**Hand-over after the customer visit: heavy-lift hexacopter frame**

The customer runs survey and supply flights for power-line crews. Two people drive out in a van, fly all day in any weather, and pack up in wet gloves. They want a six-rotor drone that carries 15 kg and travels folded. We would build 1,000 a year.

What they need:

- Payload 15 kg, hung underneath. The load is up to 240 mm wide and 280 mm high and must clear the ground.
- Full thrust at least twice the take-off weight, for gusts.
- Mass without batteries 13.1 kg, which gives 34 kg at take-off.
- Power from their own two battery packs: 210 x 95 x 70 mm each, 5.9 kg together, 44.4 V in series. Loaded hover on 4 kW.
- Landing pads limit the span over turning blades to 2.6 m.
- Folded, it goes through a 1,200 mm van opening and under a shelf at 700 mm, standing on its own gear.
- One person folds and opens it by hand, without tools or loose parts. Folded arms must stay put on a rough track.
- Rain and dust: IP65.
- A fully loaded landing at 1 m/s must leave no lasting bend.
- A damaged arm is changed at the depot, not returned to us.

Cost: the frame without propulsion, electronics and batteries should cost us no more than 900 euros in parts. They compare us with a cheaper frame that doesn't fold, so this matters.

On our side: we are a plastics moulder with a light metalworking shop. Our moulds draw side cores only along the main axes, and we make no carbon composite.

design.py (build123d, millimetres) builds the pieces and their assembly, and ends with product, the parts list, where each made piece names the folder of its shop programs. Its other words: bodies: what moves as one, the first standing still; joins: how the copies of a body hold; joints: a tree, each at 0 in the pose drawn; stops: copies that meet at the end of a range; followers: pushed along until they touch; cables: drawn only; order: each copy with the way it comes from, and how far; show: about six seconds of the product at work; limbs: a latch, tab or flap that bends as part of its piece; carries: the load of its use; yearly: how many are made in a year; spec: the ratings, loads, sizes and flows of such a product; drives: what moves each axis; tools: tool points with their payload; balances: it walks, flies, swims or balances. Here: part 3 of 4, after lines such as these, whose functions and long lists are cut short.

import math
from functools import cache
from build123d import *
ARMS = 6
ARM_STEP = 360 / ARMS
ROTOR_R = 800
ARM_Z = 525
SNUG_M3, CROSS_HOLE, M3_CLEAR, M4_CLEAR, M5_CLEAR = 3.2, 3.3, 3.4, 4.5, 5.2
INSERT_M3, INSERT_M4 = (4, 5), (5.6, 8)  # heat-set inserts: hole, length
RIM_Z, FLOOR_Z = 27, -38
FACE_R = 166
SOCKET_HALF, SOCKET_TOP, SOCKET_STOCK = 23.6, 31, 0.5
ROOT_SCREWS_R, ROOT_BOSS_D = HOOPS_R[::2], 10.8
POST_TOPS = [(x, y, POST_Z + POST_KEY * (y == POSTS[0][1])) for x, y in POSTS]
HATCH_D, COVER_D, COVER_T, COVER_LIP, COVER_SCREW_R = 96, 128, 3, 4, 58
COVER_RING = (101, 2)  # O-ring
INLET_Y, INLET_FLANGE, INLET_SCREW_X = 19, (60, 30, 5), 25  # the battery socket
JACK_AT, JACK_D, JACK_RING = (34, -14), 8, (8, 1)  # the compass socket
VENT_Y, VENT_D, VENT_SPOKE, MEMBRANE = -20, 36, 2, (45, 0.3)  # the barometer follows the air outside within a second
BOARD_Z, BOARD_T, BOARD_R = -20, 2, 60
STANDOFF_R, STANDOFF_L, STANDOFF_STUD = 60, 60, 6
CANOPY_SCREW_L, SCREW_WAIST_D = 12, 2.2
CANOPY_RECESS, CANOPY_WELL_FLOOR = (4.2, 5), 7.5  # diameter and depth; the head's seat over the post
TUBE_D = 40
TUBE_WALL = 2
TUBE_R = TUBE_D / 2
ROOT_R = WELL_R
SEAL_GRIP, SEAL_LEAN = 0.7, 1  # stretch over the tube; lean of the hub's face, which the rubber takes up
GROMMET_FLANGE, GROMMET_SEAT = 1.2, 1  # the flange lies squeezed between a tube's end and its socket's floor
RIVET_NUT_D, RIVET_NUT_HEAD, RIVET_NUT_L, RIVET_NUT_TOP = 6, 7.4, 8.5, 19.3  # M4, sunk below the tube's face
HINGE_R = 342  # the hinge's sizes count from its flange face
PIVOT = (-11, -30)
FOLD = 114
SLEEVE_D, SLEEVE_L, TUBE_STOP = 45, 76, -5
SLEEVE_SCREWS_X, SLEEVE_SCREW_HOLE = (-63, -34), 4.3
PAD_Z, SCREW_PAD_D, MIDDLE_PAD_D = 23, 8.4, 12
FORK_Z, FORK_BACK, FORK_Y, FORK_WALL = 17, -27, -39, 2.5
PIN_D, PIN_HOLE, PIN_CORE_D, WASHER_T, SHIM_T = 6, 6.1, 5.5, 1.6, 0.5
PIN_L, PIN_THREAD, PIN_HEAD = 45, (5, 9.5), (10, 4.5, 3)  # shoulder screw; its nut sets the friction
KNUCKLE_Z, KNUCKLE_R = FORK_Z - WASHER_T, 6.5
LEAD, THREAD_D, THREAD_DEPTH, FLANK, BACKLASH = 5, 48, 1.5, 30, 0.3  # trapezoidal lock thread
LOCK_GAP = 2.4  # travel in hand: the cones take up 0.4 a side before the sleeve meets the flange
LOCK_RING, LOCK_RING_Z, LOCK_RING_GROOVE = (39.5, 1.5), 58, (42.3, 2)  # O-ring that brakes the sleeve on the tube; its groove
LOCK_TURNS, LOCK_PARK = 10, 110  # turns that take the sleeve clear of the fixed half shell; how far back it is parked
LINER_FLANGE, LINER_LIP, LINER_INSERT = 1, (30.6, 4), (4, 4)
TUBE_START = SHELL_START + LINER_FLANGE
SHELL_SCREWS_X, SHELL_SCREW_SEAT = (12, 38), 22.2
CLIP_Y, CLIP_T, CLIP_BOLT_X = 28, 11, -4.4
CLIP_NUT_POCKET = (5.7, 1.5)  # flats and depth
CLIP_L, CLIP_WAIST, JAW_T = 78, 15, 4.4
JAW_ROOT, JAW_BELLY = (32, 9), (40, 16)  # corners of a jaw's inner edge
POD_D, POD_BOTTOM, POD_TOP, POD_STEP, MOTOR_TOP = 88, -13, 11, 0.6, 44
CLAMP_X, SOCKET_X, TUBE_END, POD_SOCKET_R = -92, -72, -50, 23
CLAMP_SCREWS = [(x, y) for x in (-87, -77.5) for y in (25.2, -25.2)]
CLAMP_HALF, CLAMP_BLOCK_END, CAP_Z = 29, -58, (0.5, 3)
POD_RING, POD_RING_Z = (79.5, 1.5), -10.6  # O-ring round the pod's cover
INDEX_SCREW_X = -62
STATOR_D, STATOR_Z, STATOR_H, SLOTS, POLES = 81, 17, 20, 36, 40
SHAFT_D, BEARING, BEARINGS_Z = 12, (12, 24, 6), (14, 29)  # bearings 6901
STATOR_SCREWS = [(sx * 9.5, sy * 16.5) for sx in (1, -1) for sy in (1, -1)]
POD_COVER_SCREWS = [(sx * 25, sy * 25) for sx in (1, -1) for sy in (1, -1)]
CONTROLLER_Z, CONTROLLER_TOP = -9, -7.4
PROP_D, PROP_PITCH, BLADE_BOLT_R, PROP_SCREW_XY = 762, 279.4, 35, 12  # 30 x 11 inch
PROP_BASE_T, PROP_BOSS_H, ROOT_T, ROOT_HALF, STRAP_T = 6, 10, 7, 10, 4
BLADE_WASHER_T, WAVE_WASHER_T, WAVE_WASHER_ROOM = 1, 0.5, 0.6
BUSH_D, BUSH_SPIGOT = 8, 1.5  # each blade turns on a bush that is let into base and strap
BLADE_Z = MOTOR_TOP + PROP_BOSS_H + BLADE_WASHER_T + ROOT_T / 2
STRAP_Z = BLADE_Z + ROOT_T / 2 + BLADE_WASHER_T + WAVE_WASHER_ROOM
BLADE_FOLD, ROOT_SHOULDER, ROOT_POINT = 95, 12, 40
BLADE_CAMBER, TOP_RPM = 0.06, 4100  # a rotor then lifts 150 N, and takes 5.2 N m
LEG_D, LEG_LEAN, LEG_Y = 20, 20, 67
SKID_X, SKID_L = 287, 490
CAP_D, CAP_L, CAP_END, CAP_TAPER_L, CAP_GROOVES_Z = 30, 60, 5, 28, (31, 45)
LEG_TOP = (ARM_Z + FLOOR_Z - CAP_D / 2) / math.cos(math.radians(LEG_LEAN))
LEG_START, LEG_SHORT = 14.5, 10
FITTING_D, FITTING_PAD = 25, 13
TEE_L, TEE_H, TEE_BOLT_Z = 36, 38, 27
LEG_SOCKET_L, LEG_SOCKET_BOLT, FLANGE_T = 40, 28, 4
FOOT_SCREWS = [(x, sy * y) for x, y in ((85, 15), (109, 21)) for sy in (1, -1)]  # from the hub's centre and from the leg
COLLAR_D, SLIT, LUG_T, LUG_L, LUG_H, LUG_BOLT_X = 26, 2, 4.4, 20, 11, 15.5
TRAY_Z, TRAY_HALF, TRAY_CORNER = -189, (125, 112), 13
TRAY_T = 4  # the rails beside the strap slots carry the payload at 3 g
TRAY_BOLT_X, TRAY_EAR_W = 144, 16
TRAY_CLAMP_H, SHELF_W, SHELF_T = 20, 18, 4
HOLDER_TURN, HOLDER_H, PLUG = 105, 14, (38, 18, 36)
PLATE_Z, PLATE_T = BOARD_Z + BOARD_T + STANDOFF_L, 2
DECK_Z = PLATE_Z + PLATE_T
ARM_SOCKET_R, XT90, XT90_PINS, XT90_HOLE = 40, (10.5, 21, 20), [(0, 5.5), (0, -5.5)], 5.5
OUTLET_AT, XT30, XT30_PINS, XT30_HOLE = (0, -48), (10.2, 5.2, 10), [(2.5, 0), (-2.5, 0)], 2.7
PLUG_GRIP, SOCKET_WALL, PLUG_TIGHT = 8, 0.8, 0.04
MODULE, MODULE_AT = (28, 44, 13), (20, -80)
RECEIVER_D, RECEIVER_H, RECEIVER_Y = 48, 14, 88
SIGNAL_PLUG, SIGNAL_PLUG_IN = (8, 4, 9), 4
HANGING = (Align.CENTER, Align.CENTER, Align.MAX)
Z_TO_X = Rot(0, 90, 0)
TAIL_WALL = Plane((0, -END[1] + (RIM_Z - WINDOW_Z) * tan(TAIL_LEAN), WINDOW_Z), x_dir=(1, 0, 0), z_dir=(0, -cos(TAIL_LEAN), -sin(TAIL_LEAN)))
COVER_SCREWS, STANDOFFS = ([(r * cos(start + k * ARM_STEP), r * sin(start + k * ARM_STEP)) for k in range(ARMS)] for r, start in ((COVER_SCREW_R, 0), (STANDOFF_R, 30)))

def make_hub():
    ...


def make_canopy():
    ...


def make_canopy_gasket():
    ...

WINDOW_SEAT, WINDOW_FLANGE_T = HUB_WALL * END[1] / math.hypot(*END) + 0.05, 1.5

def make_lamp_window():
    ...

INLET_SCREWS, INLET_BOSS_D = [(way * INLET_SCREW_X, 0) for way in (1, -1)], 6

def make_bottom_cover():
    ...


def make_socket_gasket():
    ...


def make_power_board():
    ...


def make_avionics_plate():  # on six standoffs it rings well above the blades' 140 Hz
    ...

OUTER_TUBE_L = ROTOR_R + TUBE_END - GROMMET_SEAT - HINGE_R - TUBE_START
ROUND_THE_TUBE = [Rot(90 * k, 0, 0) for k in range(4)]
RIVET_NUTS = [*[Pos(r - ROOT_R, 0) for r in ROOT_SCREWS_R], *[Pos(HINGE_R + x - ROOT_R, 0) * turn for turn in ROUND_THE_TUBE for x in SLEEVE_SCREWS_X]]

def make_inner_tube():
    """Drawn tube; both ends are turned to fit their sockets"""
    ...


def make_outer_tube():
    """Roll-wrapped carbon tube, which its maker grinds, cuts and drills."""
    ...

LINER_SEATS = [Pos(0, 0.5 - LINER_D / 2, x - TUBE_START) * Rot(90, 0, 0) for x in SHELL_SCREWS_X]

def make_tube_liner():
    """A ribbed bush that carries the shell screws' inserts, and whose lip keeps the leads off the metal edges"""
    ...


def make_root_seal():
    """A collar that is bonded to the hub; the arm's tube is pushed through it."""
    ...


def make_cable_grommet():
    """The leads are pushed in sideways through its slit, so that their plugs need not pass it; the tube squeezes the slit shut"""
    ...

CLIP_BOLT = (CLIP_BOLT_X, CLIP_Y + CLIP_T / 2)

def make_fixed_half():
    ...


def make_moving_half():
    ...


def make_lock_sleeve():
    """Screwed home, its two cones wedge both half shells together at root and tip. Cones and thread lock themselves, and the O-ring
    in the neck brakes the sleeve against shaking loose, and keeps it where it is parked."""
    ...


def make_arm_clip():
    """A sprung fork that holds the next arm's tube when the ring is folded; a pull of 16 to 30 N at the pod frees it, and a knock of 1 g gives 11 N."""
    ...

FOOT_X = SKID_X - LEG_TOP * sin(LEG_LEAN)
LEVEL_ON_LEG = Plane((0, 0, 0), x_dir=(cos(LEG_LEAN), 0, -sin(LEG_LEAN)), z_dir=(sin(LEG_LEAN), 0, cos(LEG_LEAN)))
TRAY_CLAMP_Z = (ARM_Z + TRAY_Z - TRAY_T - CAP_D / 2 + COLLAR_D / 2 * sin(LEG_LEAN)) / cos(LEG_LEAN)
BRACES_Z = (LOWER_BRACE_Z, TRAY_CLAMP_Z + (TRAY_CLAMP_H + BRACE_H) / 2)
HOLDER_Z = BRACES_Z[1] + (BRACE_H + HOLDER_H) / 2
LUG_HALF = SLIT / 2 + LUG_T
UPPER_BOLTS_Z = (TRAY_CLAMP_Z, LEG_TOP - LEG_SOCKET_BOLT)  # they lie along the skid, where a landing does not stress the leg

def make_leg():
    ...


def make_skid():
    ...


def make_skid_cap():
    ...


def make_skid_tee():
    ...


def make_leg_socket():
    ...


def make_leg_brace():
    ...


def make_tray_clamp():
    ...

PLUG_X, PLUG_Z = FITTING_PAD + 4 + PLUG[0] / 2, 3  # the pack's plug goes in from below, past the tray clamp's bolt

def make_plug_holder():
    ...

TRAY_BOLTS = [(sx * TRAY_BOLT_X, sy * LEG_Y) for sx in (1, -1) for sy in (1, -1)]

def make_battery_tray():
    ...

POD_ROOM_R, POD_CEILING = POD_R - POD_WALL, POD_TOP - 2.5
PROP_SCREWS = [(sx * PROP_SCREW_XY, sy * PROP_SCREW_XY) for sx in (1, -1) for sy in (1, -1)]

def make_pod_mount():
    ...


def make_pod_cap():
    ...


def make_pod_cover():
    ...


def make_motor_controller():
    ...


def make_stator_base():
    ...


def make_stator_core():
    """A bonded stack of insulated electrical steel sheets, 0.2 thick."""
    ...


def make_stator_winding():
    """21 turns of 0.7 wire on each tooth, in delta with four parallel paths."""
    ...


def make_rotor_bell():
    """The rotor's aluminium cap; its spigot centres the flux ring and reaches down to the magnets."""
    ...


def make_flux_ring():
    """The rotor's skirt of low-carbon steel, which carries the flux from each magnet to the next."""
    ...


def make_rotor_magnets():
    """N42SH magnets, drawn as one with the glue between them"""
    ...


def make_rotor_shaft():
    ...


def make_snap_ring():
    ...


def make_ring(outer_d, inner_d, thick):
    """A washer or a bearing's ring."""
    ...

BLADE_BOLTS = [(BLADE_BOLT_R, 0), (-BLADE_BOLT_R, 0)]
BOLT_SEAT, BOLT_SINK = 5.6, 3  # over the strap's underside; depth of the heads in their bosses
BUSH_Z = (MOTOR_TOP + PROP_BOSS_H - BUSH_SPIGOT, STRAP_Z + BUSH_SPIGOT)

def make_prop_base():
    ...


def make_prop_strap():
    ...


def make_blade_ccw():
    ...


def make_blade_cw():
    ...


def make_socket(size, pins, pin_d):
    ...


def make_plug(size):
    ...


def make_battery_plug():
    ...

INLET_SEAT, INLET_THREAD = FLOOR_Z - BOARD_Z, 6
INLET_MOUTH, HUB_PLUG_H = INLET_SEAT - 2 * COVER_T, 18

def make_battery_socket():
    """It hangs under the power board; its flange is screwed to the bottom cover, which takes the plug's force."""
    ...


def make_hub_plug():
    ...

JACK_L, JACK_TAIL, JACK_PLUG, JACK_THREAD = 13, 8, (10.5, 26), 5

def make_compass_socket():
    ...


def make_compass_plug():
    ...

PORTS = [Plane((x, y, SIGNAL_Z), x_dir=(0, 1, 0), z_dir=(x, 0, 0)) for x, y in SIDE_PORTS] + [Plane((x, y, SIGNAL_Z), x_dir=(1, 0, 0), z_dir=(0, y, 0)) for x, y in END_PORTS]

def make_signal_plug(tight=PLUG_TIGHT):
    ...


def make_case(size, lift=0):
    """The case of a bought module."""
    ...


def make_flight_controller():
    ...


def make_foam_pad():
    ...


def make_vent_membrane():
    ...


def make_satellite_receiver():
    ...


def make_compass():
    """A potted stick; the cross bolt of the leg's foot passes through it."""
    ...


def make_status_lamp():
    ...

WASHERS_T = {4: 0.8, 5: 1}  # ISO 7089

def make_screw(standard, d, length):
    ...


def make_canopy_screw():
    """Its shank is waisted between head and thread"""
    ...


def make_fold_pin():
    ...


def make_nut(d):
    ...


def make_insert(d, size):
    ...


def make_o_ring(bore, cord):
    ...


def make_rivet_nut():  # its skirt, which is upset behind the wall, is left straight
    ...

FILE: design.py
def make_standoff():
    with BuildPart() as standoff:
        with BuildSketch():
            RegularPolygon(2.75, 6, major_radius=False)
        extrude(amount=STANDOFF_L)
        Cylinder(1.5, STANDOFF_STUD, align=HANGING)
        with Locations((0, 0, STANDOFF_L)):
            Cylinder(1.5, 9, align=HANGING, mode=Mode.SUBTRACT)
    return standoff.part


# ---------------------------------------------------------------- places

def facing(point, way):
    """A place whose z points that way."""
    return Plane(point, z_dir=way).location


FLIP = Rot(180, 0, 0)
HUB = Pos(0, 0, ARM_Z)
ARM = [HUB * Rot(0, 0, k * ARM_STEP) for k in range(ARMS)]
HINGE = [arm * Pos(HINGE_R, 0) for arm in ARM]
POD = [arm * Pos(ROTOR_R, 0) for arm in ARM]
PROP = [pod * Rot(0, 0, 90) for pod in POD]
BLADE = [prop * Rot(0, 0, turn) * Pos(BLADE_BOLT_R, 0) for prop in PROP for turn in (0, 180)]
CLOCKWISE = [k % 2 == 0 for k in range(ARMS)]
GEAR = [Rot(0, 0, turn) * Pos(SKID_X, 0, CAP_D / 2) * Rot(0, -LEG_LEAN, 0) for turn in (0, 180)]
LEG = [gear * Pos(0, y) for gear in GEAR for y in (LEG_Y, -LEG_Y)]
FOOT = [leg * Pos(0, 0, LEG_TOP) * LEVEL_ON_LEG.location for leg in LEG]
BRACE = [gear * Pos(0, 0, z) * Rot(0, 0, 180) for gear in GEAR for z in BRACES_Z]
HOLDER = LEG[3] * Pos(0, 0, HOLDER_Z) * Rot(0, 0, HOLDER_TURN)
BATTERY_PLUG = HOLDER * Pos(-PLUG_X, 0, PLUG_Z) * Rot(0, 0, 180)
# the pinch bolts of each leg: lower and upper brace; then the plug holder's
PINCH = [leg * facing((-LUG_BOLT_X, 0, z), (0, 1 - 2 * (n % 2), 0)) for n, leg in enumerate(LEG) for z in BRACES_Z]
PINCH += [HOLDER * facing((LUG_BOLT_X, 0, 0), (0, -1, 0))]
# the cross bolts of each leg: skid, foot of the leg, tray clamp, top of the leg; then the battery plug's
CROSS = [leg * facing((0, 0, z), (0, 1 - 2 * (n % 2), 0) if z in UPPER_BOLTS_Z else (1, 0, 0)) for n, leg in enumerate(LEG) for z in (0, TEE_BOLT_Z, *UPPER_BOLTS_Z)]
CROSS += [HOLDER * facing((-PLUG_X, 0, 0), (0, -1, 0))]
# the grommets of each arm, in the outer end of each tube
GROMMETS = [place * Pos(x - GROMMET_SEAT, 0) * Rot(0, -90, 0) for hinge, pod in zip(HINGE, POD) for place, x in ((hinge, TUBE_STOP), (pod, TUBE_END))]
LINERS = [hinge * Pos(TUBE_START, 0) * Z_TO_X for hinge in HINGE]
LOCKS = [hinge * Pos(LOCK_GAP, 0) * Z_TO_X for hinge in HINGE]
BOARD_TOP = BOARD_Z + BOARD_T
ARM_SOCKETS = [arm * Pos(ARM_SOCKET_R, 0, BOARD_TOP) for arm in ARM]
OUTLET = HUB * Pos(*OUTLET_AT, BOARD_TOP)
DECK = HUB * Pos(0, 0, DECK_Z)
INLET = HUB * Pos(0, INLET_Y, BOARD_Z)

JACK = HUB * Pos(*JACK_AT, FLOOR_Z)
WINDOW_PLACE = HUB * TAIL_WALL.offset(-WINDOW_SEAT).location
LAMP_PLACE = WINDOW_PLACE * Pos(0, 0, -WINDOW_FLANGE_T)

if __name__ == "__main__":
    inner_tube, outer_tube, root_seal = make_inner_tube(), make_outer_tube(), make_root_seal()
    rivet_nut, tube_liner, fold_pin, lock_ring, pod_ring = make_rivet_nut(), make_tube_liner(), make_fold_pin(), make_o_ring(*LOCK_RING), make_o_ring(*POD_RING)
    fixed_half, moving_half, lock_sleeve, arm_clip = make_fixed_half(), make_moving_half(), make_lock_sleeve(), make_arm_clip()
    leg, skid, skid_cap, skid_tee = make_leg(), make_skid(), make_skid_cap(), make_skid_tee()
    leg_socket, leg_brace, tray_clamp = make_leg_socket(), make_leg_brace(), make_tray_clamp()
    pod_mount, pod_cap, pod_cover, motor_controller = make_pod_mount(), make_pod_cap(), make_pod_cover(), make_motor_controller()
    stator_base, stator_core, stator_winding = make_stator_base(), make_stator_core(), make_stator_winding()
    rotor_bell, flux_ring, rotor_magnets, rotor_shaft, snap_ring = make_rotor_bell(), make_flux_ring(), make_rotor_magnets(), make_rotor_shaft(), make_snap_ring()
    outer_race, inner_race = make_ring(BEARING[1], 16.1, BEARING[2]), make_ring(15.8, BEARING[0], BEARING[2])
    prop_base, prop_strap, blade_cw, blade_ccw = make_prop_base(), make_prop_strap(), make_blade_cw(), make_blade_ccw()
    arm_socket, arm_plug, signal_plug = make_socket(XT90, XT90_PINS, XT90_HOLE - 0.2), make_plug(XT90), make_signal_plug()
    module, standoff, grommet, canopy_screw = make_case(MODULE), make_standoff(), make_cable_grommet(), make_canopy_screw()
    insert_m3, insert_m4, liner_insert = make_insert(3, INSERT_M3), make_insert(4, INSERT_M4), make_insert(3, LINER_INSERT)
    washer_m4, washer_m5, washer_m6 = make_ring(9, 4.3, WASHERS_T[4]), make_ring(10, 5.3, WASHERS_T[5]), make_ring(12, 6.4, WASHER_T)
    pin_shim, blade_washer, wave_washer = make_ring(12, PIN_HOLE, SHIM_T), make_ring(16, 8.2, BLADE_WASHER_T), make_ring(16, 8.4, WAVE_WASHER_T)
    blade_bush = make_ring(BUSH_D, M5_CLEAR, BUSH_Z[1] - BUSH_Z[0])
    nut_m3, nut_m4, nut_m5, nut_m8 = make_nut(3), make_nut(4), make_nut(5), make_nut(8)
    cap_m3x6, cap_m3x8, cap_m3x16 = make_screw("ISO4762", 3, 6), make_screw("ISO4762", 3, 8), make_screw("ISO4762", 3, 16)
    cap_m3x50, cap_m4x12, cap_m4x20 = make_screw("ISO4762", 3, 50), make_screw("ISO4762", 4, 12), make_screw("ISO4762", 4, 20)
    cap_m4x16, cap_m5x25, sunk_m3x8 = make_screw("ISO4762", 4, 16), make_screw("ISO4762", 5, 25), make_screw("ISO10642", 3, 8)
    button_m3x32, button_m4x12, sunk_m3x12 = make_screw("ISO7380", 3, 32), make_screw("ISO7380", 4, 12), make_screw("ISO10642", 3, 12)
    assembly = Compound(children=[
        HUB * make_hub(),  # Hub-1
        HUB * make_canopy(),  # Canopy-1
        HUB * Pos(0, 0, RIM_Z) * make_canopy_gasket(),  # Canopy gasket-1
        *[HUB * Pos(*post) * insert_m3 for post in POST_TOPS],  # Canopy insert
        *[HUB * Pos(x, y, top + CANOPY_WELL_FLOOR) * canopy_screw for x, y, top in POST_TOPS],  # Canopy screw
        WINDOW_PLACE * make_lamp_window(),  # Lamp window-1
        LAMP_PLACE * make_status_lamp(),  # Status lamp-1
        HUB * Pos(0, 0, FLOOR_Z) * make_bottom_cover(),  # Bottom cover-1
        HUB * Pos(0, 0, FLOOR_Z - 0.25 * COVER_RING[1]) * make_o_ring(*COVER_RING),  # Cover ring-1
        *[HUB * Pos(x, y, FLOOR_Z) * FLIP * insert_m3 for x, y in COVER_SCREWS],  # Cover insert
        *[HUB * Pos(x, y, FLOOR_Z - COVER_T) * FLIP * cap_m3x8 for x, y in COVER_SCREWS],  # Cover screw
        INLET * make_battery_socket(),  # Battery socket-1
        INLET * Pos(0, 0, INLET_SEAT) * make_socket_gasket(),  # Socket gasket-1
        *[INLET * Pos(x, y, INLET_SEAT - COVER_T) * FLIP * cap_m3x8 for x, y in INLET_SCREWS],  # Socket screw
        INLET * Pos(0, 0, INLET_MOUTH) * make_hub_plug(),  # Hub plug-1
        JACK * make_compass_socket(),  # Compass socket-1
        JACK * Pos(0, 0, -0.375 * JACK_RING[1]) * make_o_ring(*JACK_RING),  # Compass socket ring-1
        JACK * Pos(0, 0, -COVER_T) * FLIP * nut_m8,  # Compass socket nut-1
        JACK * Pos(0, 0, -JACK_L) * make_compass_plug(),  # Compass plug-1
        LEG[1] * make_compass(),  # Compass-1
        HUB * Pos(0, VENT_Y, FLOOR_Z) * make_vent_membrane(),  # Vent membrane-1
        *[HUB * Pos(x, y, BOARD_Z) * insert_m3 for x, y in STANDOFFS],  # Board insert
        HUB * Pos(0, 0, BOARD_Z) * make_power_board(),  # Power board-1
        *[place * arm_socket for place in ARM_SOCKETS],  # Arm socket
        *[place * arm_plug for place in ARM_SOCKETS],  # Arm plug
        OUTLET * make_socket(XT30, XT30_PINS, XT30_HOLE - 0.2),  # Avionics socket-1
        OUTLET * make_plug(XT30),  # Avionics plug-1
        *[HUB * Pos(x, y, BOARD_TOP) * standoff for x, y in STANDOFFS],  # Standoff
        HUB * Pos(0, 0, PLATE_Z) * make_avionics_plate(),  # Avionics plate-1
        *[DECK * Pos(x, y) * cap_m3x8 for x, y in STANDOFFS],  # Plate screw
        DECK * make_foam_pad(),  # Foam pad-1
        DECK * make_flight_controller(),  # Flight controller-1
        *[DECK * port.location * signal_plug for port in PORTS],  # Signal plug
        DECK * Pos(0, RECEIVER_Y) * make_satellite_receiver(),  # Satellite receiver-1
        DECK * Pos(-MODULE_AT[0], MODULE_AT[1]) * module,  # Power module-1
        DECK * Pos(*MODULE_AT) * module,  # Radio receiver-1
        *[arm * Pos(ROOT_R, 0) * inner_tube for arm in ARM],  # Inner tube
        *[arm * Pos(FACE_R - SEAL_LEAN, 0) * Z_TO_X * root_seal for arm in ARM],  # Root seal
        *[place * grommet for place in GROMMETS],  # Cable grommet
        *[arm * Pos(ROOT_R, 0) * place * Pos(0, 0, RIVET_NUT_TOP) * rivet_nut for arm in ARM for place in RIVET_NUTS],  # Rivet nut
        *[arm * Pos(r, 0, SOCKET_TOP) * cap_m4x20 for arm in ARM for r in ROOT_SCREWS_R],  # Root screw
        *[hinge * fixed_half for hinge in HINGE],  # Fixed hinge half
        *[hinge * turn * Pos(x, 0, PAD_Z) * button_m4x12 for hinge in HINGE for turn in ROUND_THE_TUBE for x in SLEEVE_SCREWS_X],  # Hinge screw
        *[hinge * arm_clip for hinge in HINGE],  # Arm clip
        *[hinge * Pos(*CLIP_BOLT, PAD_Z) * cap_m3x50 for hinge in HINGE],  # Clip bolt
        *[hinge * Pos(*CLIP_BOLT, CLIP_NUT_POCKET[1] - PAD_Z) * Rot(180, 0, 30) * nut_m3 for hinge in HINGE],  # Clip nut
        *[hinge * Pos(*PIVOT, PAD_Z + SHIM_T) * fold_pin for hinge in HINGE],  # Fold pin
        *[hinge * Pos(*PIVOT, PAD_Z) * pin_shim for hinge in HINGE],  # Pin shim
        *[hinge * Pos(*PIVOT, z) * washer_m6 for hinge in HINGE for z in (KNUCKLE_Z, -FORK_Z)],  # Friction washer
        *[hinge * Pos(*PIVOT, -PAD_Z) * FLIP * washer_m5 for hinge in HINGE],  # Pin washer
        *[hinge * Pos(*PIVOT, -PAD_Z - WASHERS_T[5]) * FLIP * nut_m5 for hinge in HINGE],  # Pin nut
        *[hinge * moving_half for hinge in HINGE],  # Moving hinge half
        *[hinge * Pos(TUBE_START, 0) * outer_tube for hinge in HINGE],  # Outer tube
        *[place * tube_liner for place in LINERS],  # Tube liner
        *[place * seat * liner_insert for place in LINERS for seat in LINER_SEATS],  # Liner insert
        *[hinge * facing((x, -SHELL_SCREW_SEAT, 0), (0, -1, 0)) * sunk_m3x8 for hinge in HINGE for x in SHELL_SCREWS_X],  # Shell screw
        *[place * lock_sleeve for place in LOCKS],  # Lock sleeve
        *[place * Pos(0, 0, LOCK_RING_Z) * lock_ring for place in LOCKS],  # Lock ring
        *[pod * pod_mount for pod in POD],  # Pod mount
        *[pod * pod_cap for pod in POD],  # Pod cap
        *[pod * Pos(x, y, CAP_Z[1]) * cap_m3x8 for pod in POD for x, y in CLAMP_SCREWS],  # Pod screw
        *[pod * Pos(INDEX_SCREW_X, 0, -POD_SOCKET_R - 0.5) * FLIP * cap_m3x6 for pod in POD],  # Index screw
        *[pod * pod_cover for pod in POD],  # Pod cover
        *[pod * Pos(0, 0, POD_RING_Z) * pod_ring for pod in POD],  # Pod ring
        *[pod * Pos(x, y, POD_BOTTOM) * FLIP * sunk_m3x12 for pod in POD for x, y in POD_COVER_SCREWS],  # Pod cover screw
        *[pod * motor_controller for pod in POD],  # Motor controller
        *[pod * Pos(x, y, POD_CEILING) * FLIP * cap_m3x8 for pod in POD for x, y in STATOR_SCREWS],  # Stator screw
        *[pod * stator_base for pod in POD],  # Stator base
        *[pod * stator_core for pod in POD],  # Stator core
        *[pod * stator_winding for pod in POD],  # Stator winding
        *[pod * Pos(0, 0, z) * outer_race for pod in POD for z in BEARINGS_Z],  # Bearing outer ring
        *[pod * Pos(0, 0, z) * inner_race for pod in POD for z in BEARINGS_Z],  # Bearing inner ring
        *[pod * rotor_shaft for pod in POD],  # Rotor shaft
        *[pod * snap_ring for pod in POD],  # Snap ring
        *[pod * rotor_bell for pod in POD],  # Rotor bell
        *[pod * flux_ring for pod in POD],  # Flux ring
        *[pod * rotor_magnets for pod in POD],  # Rotor magnets
        *[prop * Pos(0, 0, MOTOR_TOP) * prop_base for prop in PROP],  # Propeller base
        *[prop * Pos(x, y, MOTOR_TOP + PROP_BASE_T) * cap_m4x12 for prop in PROP for x, y in PROP_SCREWS],  # Propeller screw
        *[prop * Pos(0, 0, STRAP_Z) * prop_strap for prop in PROP],  # Propeller strap
        *[place * Pos(0, 0, BLADE_Z) * blade_cw for n, place in enumerate(BLADE) if CLOCKWISE[n // 2]],  # Blade CW
        *[place * Pos(0, 0, BLADE_Z) * blade_ccw for n, place in enumerate(BLADE) if not CLOCKWISE[n // 2]],  # Blade CCW
        *[place * Pos(0, 0, BUSH_Z[0]) * blade_bush for place in BLADE],  # Blade bush
        *[place * Pos(0, 0, z) * blade_washer for place in BLADE for z in (MOTOR_TOP + PROP_BOSS_H, BLADE_Z + ROOT_T / 2)],  # Blade washer
        *[place * Pos(0, 0, STRAP_Z - WAVE_WASHER_ROOM) * wave_washer for place in BLADE],  # Blade spring
        *[place * Pos(0, 0, STRAP_Z + BOLT_SEAT) * cap_m5x25 for place in BLADE],  # Blade bolt
        *[gear * skid for gear in GEAR],  # Skid
        *[gear * facing((0, way * (SKID_L / 2 + CAP_END - CAP_L), 0), (0, way, 0)) * skid_cap for gear in GEAR for way in (1, -1)],  # Skid cap
        *[place * skid_tee for place in LEG],  # Skid tee
        *[place * Pos(0, 0, LEG_START) * leg for place in LEG],  # Leg
        *[place * leg_brace for place in BRACE],  # Leg brace
        *[place * Pos(0, 0, TRAY_CLAMP_Z) * tray_clamp for place in LEG],  # Tray clamp
        *[place * Pos(0, 0, LEG_TOP) * leg_socket for place in LEG],  # Leg socket
        *[place * Pos(0, 0, FITTING_PAD) * button_m3x32 for place in CROSS],  # Cross bolt
        *[place * FLIP * Pos(0, 0, FITTING_PAD) * nut_m3 for place in CROSS],  # Cross nut
        *[place * Pos(0, 0, LUG_HALF) * cap_m3x16 for place in PINCH],  # Pinch bolt
        *[place * FLIP * Pos(0, 0, LUG_HALF) * nut_m3 for place in PINCH],  # Pinch nut
        *[foot * Pos(x - FOOT_X, y) * FLIP * insert_m4 for foot in FOOT for x, y in FOOT_SCREWS],  # Foot insert
        *[foot * Pos(x - FOOT_X, y, -FLANGE_T) * FLIP * cap_m4x12 for foot in FOOT for x, y in FOOT_SCREWS],  # Foot screw
        HOLDER * make_plug_holder(),  # Plug holder-1
        BATTERY_PLUG * make_battery_plug(),  # Battery plug-1
        HUB * Pos(0, 0, TRAY_Z - TRAY_T) * make_battery_tray(),  # Battery tray-1
        *[HUB * Pos(x, y, TRAY_Z - TRAY_T - SHELF_T) * FLIP * washer_m4 for x, y in TRAY_BOLTS],  # Tray washer
        *[HUB * Pos(x, y, TRAY_Z - TRAY_T - SHELF_T - WASHERS_T[4]) * FLIP * cap_m4x16 for x, y in TRAY_BOLTS],  # Tray bolt
        *[HUB * Pos(x, y, TRAY_Z) * nut_m4 for x, y in TRAY_BOLTS],  # Tray nut
    ])


# ---------------------------------------------------------------- product

def at(place, *point):
    return [round(v, 3) for v in (place * Pos(*point)).position]


def toward(place, *way):
    return [round(v, 6) for v in (place * Pos(*way)).position - place.position]


def one(name, k=0):
    return f"{name}-{k + 1}"


def some(name, count, k=0):
    """The k-th set of so many copies."""
    return [one(name, k * count + n) for n in range(count)]


def blade(n):
    """The copy at BLADE[n]."""
    return one("Blade CW" if CLOCKWISE[n // 2] else "Blade CCW", n // 4 * 2 + n % 2)


def unit_fittings(k):
    """The seal, screws and outer rings in a propulsion unit's fixed part."""
    return [one("Pod ring", k), *some("Pod cover screw", 4, k), *some("Stator screw", 4, k), *some("Bearing outer ring", 2, k)]


def put(copies, place=HUB, way=(0, 0, 1), travel=30):
    return {"put": [copies] if isinstance(copies, str) else copies, "from": toward(place, *way), "travel": travel}


def made(name, material, finish, **more):
    return {name: {"folder": name.lower().replace(" ", "_"), "material": material, "finish": finish, **more}}


def bought(name, what, finish, grams=None, **more):
    return {name: {"bought": what, "finish": finish, **({"grams": grams} if grams else {}), **more}}


def tapped(d, start, end, male=False):
    return {"male": male, "d": d, "pitch": {3: 0.5, 4: 0.7, 5: 0.8, 8: 1}[d], "from": list(start), "to": list(end)}


UP, DOWN, OUT, IN = (0, 0, 1), (0, 0, -1), (1, 0, 0), (-1, 0, 0)
NYLON, BLACK, ANODISED, STEEL, BLACK_STEEL = "#343436 plastic", "#1e1e20 plastic", "#3a3a3c anodised", "stainless steel", "blackened stainless steel"
POWER_UNIT = "X8-class propulsion unit: 8120 outrunner 100 rpm/V on a mount for 40 mm tube, with potted 80 A controller, IPX7, 44.4 V"
BATTERY_RATING = "two 10 mm contacts, 100 V, 200 A lasting and 400 A peak"
BLADE_CLAMP = "clamp for 30 inch folding blades"
FIXED_UNIT = ["Pod mount", "Pod cover", "Motor controller", "Stator base", "Stator core", "Stator winding"]
TURNING_UNIT = ["Rotor shaft", "Snap ring", "Rotor bell", "Flux ring", "Rotor magnets"]

pieces = {
    **made("Hub", "PA6-GF30", NYLON),
    **made("Canopy", "ASA", "#dc2a3e plastic"),
    **made("Canopy gasket", "foam", "black foam"),
    **made("Lamp window", "PC", "#8a8c92 plastic"),
    **made("Bottom cover", "PA6-GF30", NYLON),
    **made("Power board", "FR4", "green"),
    **made("Socket gasket", "foam", "black foam"),
    **made("Avionics plate", "aluminium 5052-H32", "aluminium"),
    **made("Inner tube", "aluminium 6061-T6", ANODISED),
    **made("Root seal", "rubber CR", "black rubber"),
    **made("Cable grommet", "rubber EPDM", "black rubber"),
    **made("Fixed hinge half", "aluminium A380", "#343436 paint"),
    **made("Moving hinge half", "aluminium A380", "#343436 paint"),
    **made("Lock sleeve", "PA6-GF30", NYLON),
    **made("Arm clip", "PA6-GF30", NYLON),
    **made("Tube liner", "PA6-GF30", NYLON),
    **made("Leg socket", "PA6-GF30", NYLON),
    **made("Leg", "aluminium 7075-T6", ANODISED),
    **made("Leg brace", "PA6-GF30", NYLON),
    **made("Tray clamp", "PA6-GF30", NYLON),
    **made("Plug holder", "PA6-GF30", NYLON),
    **made("Skid tee", "PA6-GF30", NYLON),
    **made("Skid", "aluminium 6061-T6", ANODISED),
    **made("Skid cap", "rubber EPDM", "#48484a plastic"),
    **made("Battery tray", "aluminium 7075-T6", "#262628 anodised"),
    **bought("Outer tube", f"roll-wrapped carbon tube {TUBE_D} h9 x {TUBE_WALL}, twill, 80 GPa, ground, cut to length and drilled", "#404043 plastic", 150),
    **bought("Pod mount", POWER_UNIT, "#2c2c2e paint", 165, material="aluminium", threads=[
        *[tapped(3, (x, y, 0), (x, y, -9)) for x, y in CLAMP_SCREWS], *[tapped(3, (x, y, CONTROLLER_TOP), (x, y, CONTROLLER_TOP + 8)) for x, y in POD_COVER_SCREWS],
        tapped(3, (INDEX_SCREW_X, 0, -POD_SOCKET_R - 0.5), (INDEX_SCREW_X, 0, -TUBE_R))]),
    **bought("Pod cap", "tube clamp cap of the X8-class propulsion unit", "#2c2c2e paint", 9, material="aluminium"),
    **bought("Pod cover", POWER_UNIT, BLACK, 18, material="PC"),
    **bought("Pod ring", POWER_UNIT, "black rubber", 0.5, material="rubber NBR"),
    **bought("Motor controller", POWER_UNIT, "#1d6b3a plastic", 75, material="FR4"),
    **bought("Pod cover screw", POWER_UNIT, STEEL, 0.7, material="steel", threads=[tapped(3, (0, 0, -2), (0, 0, -12), True)]),
    **bought("Stator base", POWER_UNIT, "#2c2c2e paint", 55, material="aluminium", threads=[tapped(3, (x, y, POD_TOP), (x, y, POD_TOP + 7)) for x, y in STATOR_SCREWS]),
    **bought("Stator screw", POWER_UNIT, STEEL, 0.8, material="steel", threads=[tapped(3, (0, 0, 0), (0, 0, -8), True)]),
    **bought("Stator core", POWER_UNIT, "steel", 255, material="electrical steel"),
    **bought("Stator winding", POWER_UNIT, "copper", 114, material="copper"),
    **bought("Bearing outer ring", POWER_UNIT, "steel", 7, material="steel"),
    **bought("Bearing inner ring", POWER_UNIT, "steel", 3, material="steel"),
    **bought("Rotor shaft", POWER_UNIT, "steel", 28, material="steel"),
    **bought("Snap ring", POWER_UNIT, "blackened steel", 1, material="steel"),
    **bought("Rotor bell", POWER_UNIT, "#2c2c2e paint", 68, material="aluminium", threads=[tapped(4, (x, y, MOTOR_TOP), (x, y, MOTOR_TOP - 8)) for x, y in PROP_SCREWS]),
    **bought("Flux ring", POWER_UNIT, "#2c2c2e paint", 97, material="steel"),
    **bought("Rotor magnets", POWER_UNIT, "nickel", 47, material="steel"),
    **bought("Propeller base", BLADE_CLAMP + ", base", "#222224 paint", 45, material="aluminium", threads=[tapped(5, (x, y, PROP_BOSS_H - BUSH_SPIGOT), (x, y, 0)) for x, y in BLADE_BOLTS]),
    **bought("Propeller strap", BLADE_CLAMP + ", top", "#2c2c2e paint", 15, material="aluminium"),
    **bought("Blade CW", "folding propeller blade 30 x 11 inch, clockwise", "#48484b plastic", 58, material="PA6-GF30"),
    **bought("Blade CCW", "folding propeller blade 30 x 11 inch, anticlockwise", "#48484b plastic", 58, material="PA6-GF30"),
    **bought("Blade bush", "pivot bush of the folding propeller, hardened and ground", STEEL, 2.9, material="stainless steel"),
    **bought("Blade washer", "PTFE friction washer 8.2 x 16 x 1", BLACK, 0.3, material="PTFE"),
    **bought("Blade spring", "DIN137 M8", STEEL),
    **bought("Status lamp", "RGB status lamp 5 V 1 W", BLACK, 8),
    **bought("Arm socket", "XT90 socket 90 A for boards", "yellow plastic", 8),
    **bought("Arm plug", "XT90 plug 90 A", "yellow plastic", 8),
    **bought("Avionics socket", "XT30 socket 15 A for boards", "yellow plastic", 1),
    **bought("Avionics plug", "XT30 plug 15 A", "yellow plastic", 1),
    **bought("Battery plug", f"anti-spark battery plug with {BATTERY_RATING}", "#d8cc28 plastic", 55),
    **bought("Hub plug", f"right-angle latching plug with {BATTERY_RATING}", BLACK, 50),
    **bought("Battery socket", f"flanged socket for boards, sealed, with {BATTERY_RATING}", BLACK, 55,
             threads=[tapped(3, (x, y, INLET_SEAT), (x, y, INLET_SEAT + INLET_THREAD)) for x, y in INLET_SCREWS]),
    **bought("Compass", "potted three-axis compass with lead, IP67, 5 V 0.1 W", BLACK, 16),
    **bought("Compass plug", "round plug M8, 4 poles, IP67", BLACK, 5, threads=[tapped(JACK_D, (0, 0, JACK_THREAD), (0, 0, 0))]),
    **bought("Compass socket", "round panel socket M8, 4 poles, IP67", "nickel", 6, material="brass", threads=[tapped(JACK_D, (0, 0, -1), (0, 0, -JACK_L), True)]),
    **bought("Signal plug", "keyed signal plug, 1.25 mm pitch", "white plastic", 0.5),
    **bought("Flight controller", "flight controller with inertial sensors and barometer 5 V 3 W", "#26262a paint", 90),
    **bought("Foam pad", "self-adhesive damping pad 44 x 66 x 2", "grey foam", 2, material="foam"),
    **bought("Satellite receiver", "GNSS receiver 5 V 0.5 W", "white plastic", 40),
    **bought("Power module", "power module 100 V to 5 V 3 A with voltage monitor", "#26262a paint", 35),
    **bought("Radio receiver", "radio control and telemetry receiver 5 V 1 W", BLACK, 25),
    **bought("Standoff", f"hexagon standoff M3 x {STANDOFF_L}, male and female", "aluminium", 4, material="aluminium",
             threads=[tapped(3, (0, 0, 0), (0, 0, -STANDOFF_STUD), True), tapped(3, (0, 0, STANDOFF_L), (0, 0, STANDOFF_L - 8))]),
    **bought("Compass socket nut", f"ISO4035 M{JACK_D}x1", "nickel"),
    **bought("Cover ring", "ORING {}x{}".format(*COVER_RING), "black rubber"),
    **bought("Compass socket ring", "ORING {}x{}".format(*JACK_RING), "black rubber"),
    **bought("Lock ring", "ORING {}x{}".format(*LOCK_RING), "black rubber"),
    **bought("Vent membrane", f"pressure vent {MEMBRANE[0]} mm, IP66, a high-flow membrane on a self-adhesive polyester ring", "white plastic", 0.5, material="PET"),
    **bought("Canopy screw", f"sealing screw M3 x {CANOPY_SCREW_L} with a {SCREW_WAIST_D} waisted shank, socket head with an O-ring in its underside", BLACK_STEEL, 0.8, material="stainless steel",
             threads=[tapped(3, (0, 0, -CANOPY_WELL_FLOOR), (0, 0, -CANOPY_SCREW_L), True)]),
    **bought("Fold pin", f"shoulder screw {PIN_D} x {PIN_L}, M{PIN_THREAD[0]}", STEEL, 14, material="stainless steel",
             threads=[tapped(PIN_THREAD[0], (0, 0, -PIN_L), (0, 0, -PIN_L - PIN_THREAD[1]), True)]),
    **bought("Pin shim", f"shim washer {PIN_D} x 12 x {SHIM_T}", "brass", 0.4, material="brass"),
    **bought("Friction washer", "NYLON M6", BLACK),
    **{name: {"bought": f"INSERT M3x{INSERT_M3[1]}"} for name in ("Canopy insert", "Cover insert", "Board insert")},
    "Liner insert": {"bought": f"INSERT M3x{LINER_INSERT[1]}"},
    **bought("Foot insert", f"heat-set insert M4 x {INSERT_M4[1]} for a {INSERT_M4[0]} hole, with a knurl that melts 0.35 deep into its wall", "brass", 1, material="brass",
             threads=[tapped(4, (0, 0, 0), (0, 0, -INSERT_M4[1]))]),
    **bought("Rivet nut", "blind rivet nut M4 with a small countersunk head", "aluminium", 0.4, material="aluminium", threads=[tapped(4, (0, 0, -RIVET_NUT_L / 3), (0, 0, -RIVET_NUT_L))]),
    # Screws without a locknut are set with medium thread locker, which also seals the rivet nuts.
    **{name: {"bought": what, "finish": STEEL} for name, what in {
        "Cover screw": "ISO4762 M3x8", "Socket screw": "ISO4762 M3x8", "Plate screw": "ISO4762 M3x8", "Pod screw": "ISO4762 M3x8", "Index screw": "ISO4762 M3x6",
        "Root screw": "ISO4762 M4x20", "Pin washer": "ISO7089 M5", "Pin nut": "ISO7040 M5", "Shell screw": "ISO10642 M3x8",
        "Propeller screw": "ISO4762 M4x12", "Blade bolt": "ISO4762 M5x25", "Foot screw": "ISO4762 M4x12"}.items()},
    **{name: {"bought": what, "finish": BLACK_STEEL} for name, what in {
        "Hinge screw": "ISO7380 M4x12", "Clip bolt": "ISO4762 M3x50", "Clip nut": "ISO10511 M3",
        "Cross bolt": "ISO7380 M3x32", "Cross nut": "ISO10511 M3", "Pinch bolt": "ISO4762 M3x16", "Pinch nut": "ISO10511 M3",
        "Tray bolt": "ISO4762 M4x16", "Tray washer": "ISO7089 M4", "Tray nut": "ISO10511 M4"}.items()},
}

bodies, joints, stops, drives, limbs, followers = {"frame": ["Hub-1"]}, [], [], [], [], []
joins = [
    # the inserts are melted in, and hold by their knurls
    *[[insert, "Hub-1", "press"] for name, count in (("Canopy insert", 8), ("Cover insert", 6), ("Board insert", 6), ("Foot insert", 16)) for insert in some(name, count)],
    ["Canopy gasket-1", "Hub-1", "glue"], ["Lamp window-1", "Hub-1", "glue"], ["Status lamp-1", "Lamp window-1", "glue"],
    ["Vent membrane-1", "Bottom cover-1", "glue"], ["Socket gasket-1", "Bottom cover-1", "glue"],
    # plugs are pushed into their sockets and hold by their sprung contacts; the avionics stick on adhesive tape
    ["Avionics socket-1", "Power board-1", "solder"], ["Avionics plug-1", "Avionics socket-1", "press"],
    ["Battery socket-1", "Power board-1", "solder"], ["Hub plug-1", "Battery socket-1", "press"],
    *[[name, "Avionics plate-1", "glue"] for name in ("Foam pad-1", "Satellite receiver-1", "Power module-1", "Radio receiver-1")],
    ["Flight controller-1", "Foam pad-1", "glue"], *[[plug, "Flight controller-1", "press"] for plug in some("Signal plug", len(PORTS))],
    ["Plug holder-1", "Leg-4", "clamp"],
    *[[one("Skid cap", n), one("Skid", n // 2), "press"] for n in range(4)],
    *[[name, one("Leg", n), "clamp"] for n in range(4) for name in some("Leg brace", 2, n // 2)],
]
LOCK_OPEN = 360 * LOCK_PARK // LEAD  # the sleeve leaves its thread after six turns and slides the rest of the way
FOLD_ASIDE, JAW_SWING = 75, 4.05

for k, (hinge, pod) in enumerate(zip(HINGE, POD)):
    n, before = k + 1, (k - 1) % ARMS + 1  # each arm folds into the clip of the one before
    bodies[f"arm {n}"] = [*[one(name, k) for name in ("Outer tube", "Moving hinge half", "Tube liner", "Pod cap", "Index screw", *FIXED_UNIT)],
                          *some("Shell screw", 2, k), *some("Liner insert", 2, k), one("Cable grommet", 2 * k + 1), *some("Pod screw", 4, k), *unit_fittings(k)]
    bodies[f"lock {n}"] = [one("Lock sleeve", k), one("Lock ring", k)]
    bodies[f"rotor {n}"] = [*[one(name, k) for name in (*TURNING_UNIT, "Propeller base", "Propeller strap")],
                            *some("Bearing inner ring", 2, k), *some("Propeller screw", 4, k), *some("Blade washer", 4, k),
                            *[copy for name in ("Blade bolt", "Blade bush", "Blade spring") for copy in some(name, 2, k)]]
    joins += [[one("Arm socket", k), "Power board-1", "solder"], [one("Arm plug", k), one("Arm socket", k), "press"], [one("Root seal", k), one("Inner tube", k), "press"],
              [one("Root seal", k), "Hub-1", "glue"], *[[nut, one("Inner tube", k), "crimp"] for nut in some("Rivet nut", len(RIVET_NUTS), k)],
              *[[grommet, one(tube, k), "press"] for grommet, tube in zip(some("Cable grommet", 2, k), ("Inner tube", "Outer tube"))],
              *[[insert, one("Tube liner", k), "press"] for insert in some("Liner insert", 2, k)], [one("Stator core", k), one("Stator base", k), "glue"],
              [one("Moving hinge half", k), one("Outer tube", k), "glue"], [one("Tube liner", k), one("Outer tube", k), "glue"],
              [one("Pod cap", k), one("Outer tube", k), "clamp"], [one("Rotor magnets", k), one("Flux ring", k), "glue"],
              [one("Flux ring", k), one("Rotor bell", k), "glue"], [one("Rotor shaft", k), one("Rotor bell", k), "press"],
              *[[race, one("Stator base", k), "press"] for race in some("Bearing outer ring", 2, k)],
              *[[race, one("Rotor shaft", k), "press"] for race in some("Bearing inner ring", 2, k)]]
    joints += [
        # Friction and the clip hold a folded arm; in flight the lock sleeve holds it, and carries the thrust into the fixed half shell.
        {"name": f"fold {n}", "type": "hinge", "on": "frame", "moves": f"arm {n}", "at": at(hinge, *PIVOT), "axis": DOWN, "range": [0, FOLD],
         "holds_by": [one("Friction washer", 2 * k), one("Moving hinge half", k)],
         "after": {**{f"blade {m}{side_}": 90 for m in (n, before) for side_ in "ab"}, f"lock {n}": LOCK_OPEN, f"lock {before}": LOCK_OPEN, f"fold {before}": FOLD_ASIDE}},
        {"name": f"lock {n}", "type": "screw", "on": f"arm {n}", "moves": f"lock {n}", "at": at(hinge, 0, 0), "axis": toward(hinge, *OUT), "pitch": LEAD, "range": [0, LOCK_OPEN], "comes_out": True,
         "holds_by": [one("Lock ring", k), one("Outer tube", k)]},
        {"name": f"rotor {n}", "type": "hinge", "on": f"arm {n}", "moves": f"rotor {n}", "at": at(pod, 0, 0, STATOR_Z), "axis": DOWN if CLOCKWISE[k] else UP},
    ]
    stops += [{"joint": f"fold {n}", "at": 0, "between": [one("Outer tube", k), one("Fixed hinge half", k)]},
              {"joint": f"fold {n}", "at": FOLD, "between": [one("Outer tube", k), f"Arm clip-{before}"]}]
    drives += [{"joint": f"rotor {n}", "by": [one("Stator core", k), one("Rotor magnets", k)], "rated": 2.5, "peak": 6, "speed": TOP_RPM * 6}]
    for j, axis in enumerate((UP, DOWN)):
        name = f"blade {n}{'ab'[j]}"
        bodies[name] = [blade(2 * k + j)]
        joints += [{"name": name, "type": "hinge", "on": f"rotor {n}", "moves": name, "at": at(BLADE[2 * k + j], 0, 0, BLADE_Z), "axis": axis, "range": [-BLADE_FOLD, BLADE_FOLD],
                    "holds_by": [one("Blade washer", 4 * k + 2 * j + 1), blade(2 * k + j)]}]
        stops += [{"joint": name, "at": end, "between": [blade(2 * k + j), one("Propeller base", k)]} for end in (-BLADE_FOLD, BLADE_FOLD)]
    for way in (1, -1):
        name = f"clip {n} {'upper' if way > 0 else 'lower'} jaw"
        root, heights = JAW_ROOT[0] + 0.5, sorted((way * (JAW_ROOT[1] + 0.5), way * TUBE_D))
        limbs += [{"name": name, "of": one("Arm clip", k), "box": [[root, CLIP_Y - 1, heights[0]], [CLIP_L + 1, CLIP_Y + CLIP_T + 1, heights[1]]],
                   "at": at(hinge, root, CLIP_Y + CLIP_T / 2, way * (CLIP_WAIST - 1)), "axis": toward(hinge, 0, -way, 0), "range": [0, JAW_SWING]}]
        followers += [{"joint": name, "between": [name, one("Outer tube", (k + 1) % ARMS)], "toward": -1}]


def arm_steps(k):
    """The unit's leads are drawn through with their plugs on, and each grommet is closed round them while its tube's end lies open."""
    hinge, pod, across, nuts = HINGE[k], POD[k], (0, -1, 0), some("Rivet nut", len(RIVET_NUTS), k)
    liner = [put(one("Tube liner", k)), put(some("Liner insert", 2, k), hinge, across)]
    outer = [put(one("Outer tube", k)), put(f"@liner {k + 1}", hinge, IN, 50), put(one("Moving hinge half", k), hinge, across, 50), put(some("Shell screw", 2, k), hinge, across)]
    lock = [put(one("Lock sleeve", k)), put(one("Lock ring", k), hinge, IN, 65)]
    inner = [put(one("Inner tube", k)), *[put(nut, hinge * place, travel=12) for nut, place in zip(nuts, RIVET_NUTS)], put(one("Cable grommet", 2 * k), hinge, OUT)]
    unit = [*[one(name, k) for name in FIXED_UNIT + TURNING_UNIT], *unit_fittings(k), *some("Bearing inner ring", 2, k)]
    steps = [
        put(one("Fixed hinge half", k)), put(one("Arm clip", k), hinge, OUT), put(one("Clip bolt", k), travel=55), put(one("Clip nut", k), way=DOWN),
        put(f"@outer arm {k + 1}", hinge, OUT, 60), put(some("Friction washer", 2, k), hinge, across),
        put(one("Pin shim", k)), put(one("Fold pin", k), travel=60), put(one("Pin washer", k), way=DOWN), put(one("Pin nut", k), way=DOWN),
        {"put": [f"@lock {k + 1}"], "path": [toward(hinge, LOCK_TURNS * LEAD, 0, 0), toward(hinge, OUTER_TUBE_L, 0, 0)], "lead": LEAD, "at": at(hinge, 0, 0)},
        put(one("Cable grommet", 2 * k + 1), hinge, OUT),
        put(unit, pod, OUT, 60), put(one("Index screw", k), way=DOWN), put(one("Pod cap", k)), put(some("Pod screw", 4, k)),
        put(f"@inner arm {k + 1}", hinge, IN, 80), *[put(some("Hinge screw", 2, 4 * k + j), hinge * turn) for j, turn in enumerate(ROUND_THE_TUBE)],
    ]
    groups = {"liner": liner, "outer arm": outer, "lock": lock, "inner arm": inner, "whole arm": steps}
    return [*[{"group": f"{name} {k + 1}", "steps": group} for name, group in groups.items()],
            put(one("Root seal", k), hinge, OUT), put(f"@whole arm {k + 1}", hinge, OUT, 90), put(some("Root screw", 2, k))]


def bolt_steps(kind, *numbers):
    places = {"Cross": CROSS, "Pinch": PINCH}[kind]
    return [step for n in numbers for step in (put(one(f"{kind} bolt", n), places[n], UP, 35), put(one(f"{kind} nut", n), places[n], DOWN, 8))]


def gear_steps(g):
    gear, legs = GEAR[g], (2 * g, 2 * g + 1)
    steps = [put(one("Skid", g))]
    for n, way in zip(legs, (1, -1)):
        steps += [put(one("Skid tee", n), gear, (0, way, 0), 220), put(one("Skid cap", n), gear, (0, way, 0), 65), put(one("Leg", n), gear),
                  *([put("Compass-1", gear, UP, 480)] if n == 1 else []), *bolt_steps("Cross", 4 * n, 4 * n + 1)]
    steps += [put(one("Leg brace", 2 * g), gear, UP, 400), *bolt_steps("Pinch", *[2 * n for n in legs]),
              put(some("Tray clamp", 2, g), gear, UP, 200), *bolt_steps("Cross", *[4 * n + 2 for n in legs]),
              put(one("Leg brace", 2 * g + 1), gear, UP, 200), *bolt_steps("Pinch", *[2 * n + 1 for n in legs])]
    if g:
        steps += [put("Plug holder-1", gear, UP, 130), *bolt_steps("Pinch", len(PINCH) - 1)]
    steps += [put(some("Leg socket", 2, g), gear, UP, 40), *bolt_steps("Cross", *[4 * n + 3 for n in legs])]
    return [{"group": f"leg frame {g + 1}", "steps": steps}, put(f"@leg frame {g + 1}", way=DOWN), put(some("Foot screw", 8, g), way=DOWN, travel=14)]


order = [
    {"put": ["Hub-1"]}, put(some("Canopy insert", 8) + some("Board insert", 6)), put(some("Cover insert", 6) + some("Foot insert", 16), way=DOWN),
    {"group": "lamp", "steps": [put("Lamp window-1"), put("Status lamp-1", WINDOW_PLACE, DOWN)]},
    {"put": ["@lamp"], "path": [toward(WINDOW_PLACE, 0, 0, -4.5), [0, 0, 40]]},
    {"group": "board", "steps": [put("Power board-1"), put([*some("Arm socket", ARMS), "Avionics socket-1"]), put("Battery socket-1", way=DOWN)]},
    put("@board", travel=90), put(some("Standoff", 6)),
    {"group": "cover", "steps": [put("Bottom cover-1"), put(["Cover ring-1", "Vent membrane-1", "Socket gasket-1", "Compass socket ring-1"]),
                                 put("Compass socket-1"), put("Compass socket nut-1", way=DOWN)]},
    put("@cover", way=DOWN), put(some("Cover screw", 6) + some("Socket screw", 2), way=DOWN),
    *[step for k in range(ARMS) for step in arm_steps(k)],
    *[step for g in range(2) for step in gear_steps(g)],
    put(["Hub plug-1", "Compass plug-1"], way=DOWN), put("Battery plug-1", HOLDER, travel=PLUG[2]), *bolt_steps("Cross", len(CROSS) - 1),
    put("Battery tray-1", way=(0, -1, 0), travel=220), *[put(one("Tray nut", n), way=(-x / TRAY_BOLT_X, 0, 0)) for n, (x, _) in enumerate(TRAY_BOLTS)],
    put(some("Tray washer", 4), way=DOWN), put(some("Tray bolt", 4), way=DOWN),
    put([*some("Arm plug", ARMS), "Avionics plug-1"]),
    put("Avionics plate-1"), put(some("Plate screw", 6)), put("Foam pad-1"), put("Flight controller-1"),
    *[put(one("Signal plug", n), port.location, UP, 8) for n, port in enumerate(PORTS)],
    put(["Satellite receiver-1", "Power module-1", "Radio receiver-1"]),
    put("Canopy gasket-1", travel=50), put("Canopy-1", travel=70), put(some("Canopy screw", 8), travel=45),
    put(some("Propeller base", ARMS)), put(some("Propeller screw", 4 * ARMS)), put(some("Blade bush", 2 * ARMS)), put(some("Blade washer", 4 * ARMS)[::2]),
    put([blade(n) for n in range(2 * ARMS)]), put(some("Blade washer", 4 * ARMS)[1::2]), put(some("Blade spring", 2 * ARMS)),
    put(some("Propeller strap", ARMS)), put(some("Blade bolt", 2 * ARMS)),
]


def lead(d, colour, *points):
    """A cable through (body, place, point, direction)."""
    return {"d": d, "finish": f"{colour} rubber", "through": [[body, at(place, *point), toward(place, *way)] for body, place, point, way in points]}


# 44.4 V: two 6-cell packs on the tray -> battery plug -> two 25 mm2 leads -> hub plug -> battery socket -> power board; 90 A in loaded hover,
#   380 A for a moment at peak torque, which warms these leads by 1.3 K a second. Plugs, capacitors and power module bear the surge diode's 87 V.
#   The packs are the operator's and bring their own protection. There is no fuse in the rotors' feeds: a blown one would stop them in the air.
#   Each arm: XT90 -> two 12 AWG leads -> motor controller (80 A, with its own cut-out; 15 A in hover, 63 A at peak torque) -> three phase leads -> winding.
#   Avionics: 5 A fuse -> XT30 -> power module, which also reports the pack's voltage.
# 5 V, 3 A: power module -> flight controller -> satellite receiver, compass, radio receiver and status lamp, each on its own lead.
# Signal: one bus lead from the flight controller to each motor controller carries the throttle out, and current and speed back; from these
#   the flight controller keeps the supply within its lasting 200 A. The motors have no brake and no encoder.
# Stop: the radio's stop switch disarms all six controllers; pulling the battery plug isolates the aircraft.
SIGNAL_LEAD_D, THIN_LEAD_D = 2.5, 2
PLUG_TOP, PORT_OUT = BOARD_TOP + XT90[2] + PLUG_GRIP, SIGNAL_PLUG[2] - SIGNAL_PLUG_IN
SIGNAL_DROP = (78, 12)
# A slit corrugated conduit, tied to the leads at the inner grommet, guards them across the fold. It slides 60 mm out of the liner as the arm
# folds, and is stiff enough to push them back; their slack then winds itself along the outer tube's wall.
CONDUIT_D, CONDUIT_END = 16, 110
SLACK_X, SLACK_R, SLACK_PITCH, SLACK_TURNS = CONDUIT_END + 20, 13.5, 100, 2.5


def across_the_fold(k, y):
    body, hinge = f"arm {k + 1}", HINGE[k]
    return [("frame", hinge, (TUBE_STOP + 1, y, 0), OUT), (body, hinge, (TUBE_START, y, 0), OUT), (body, hinge, (CONDUIT_END, y, 0), OUT)]
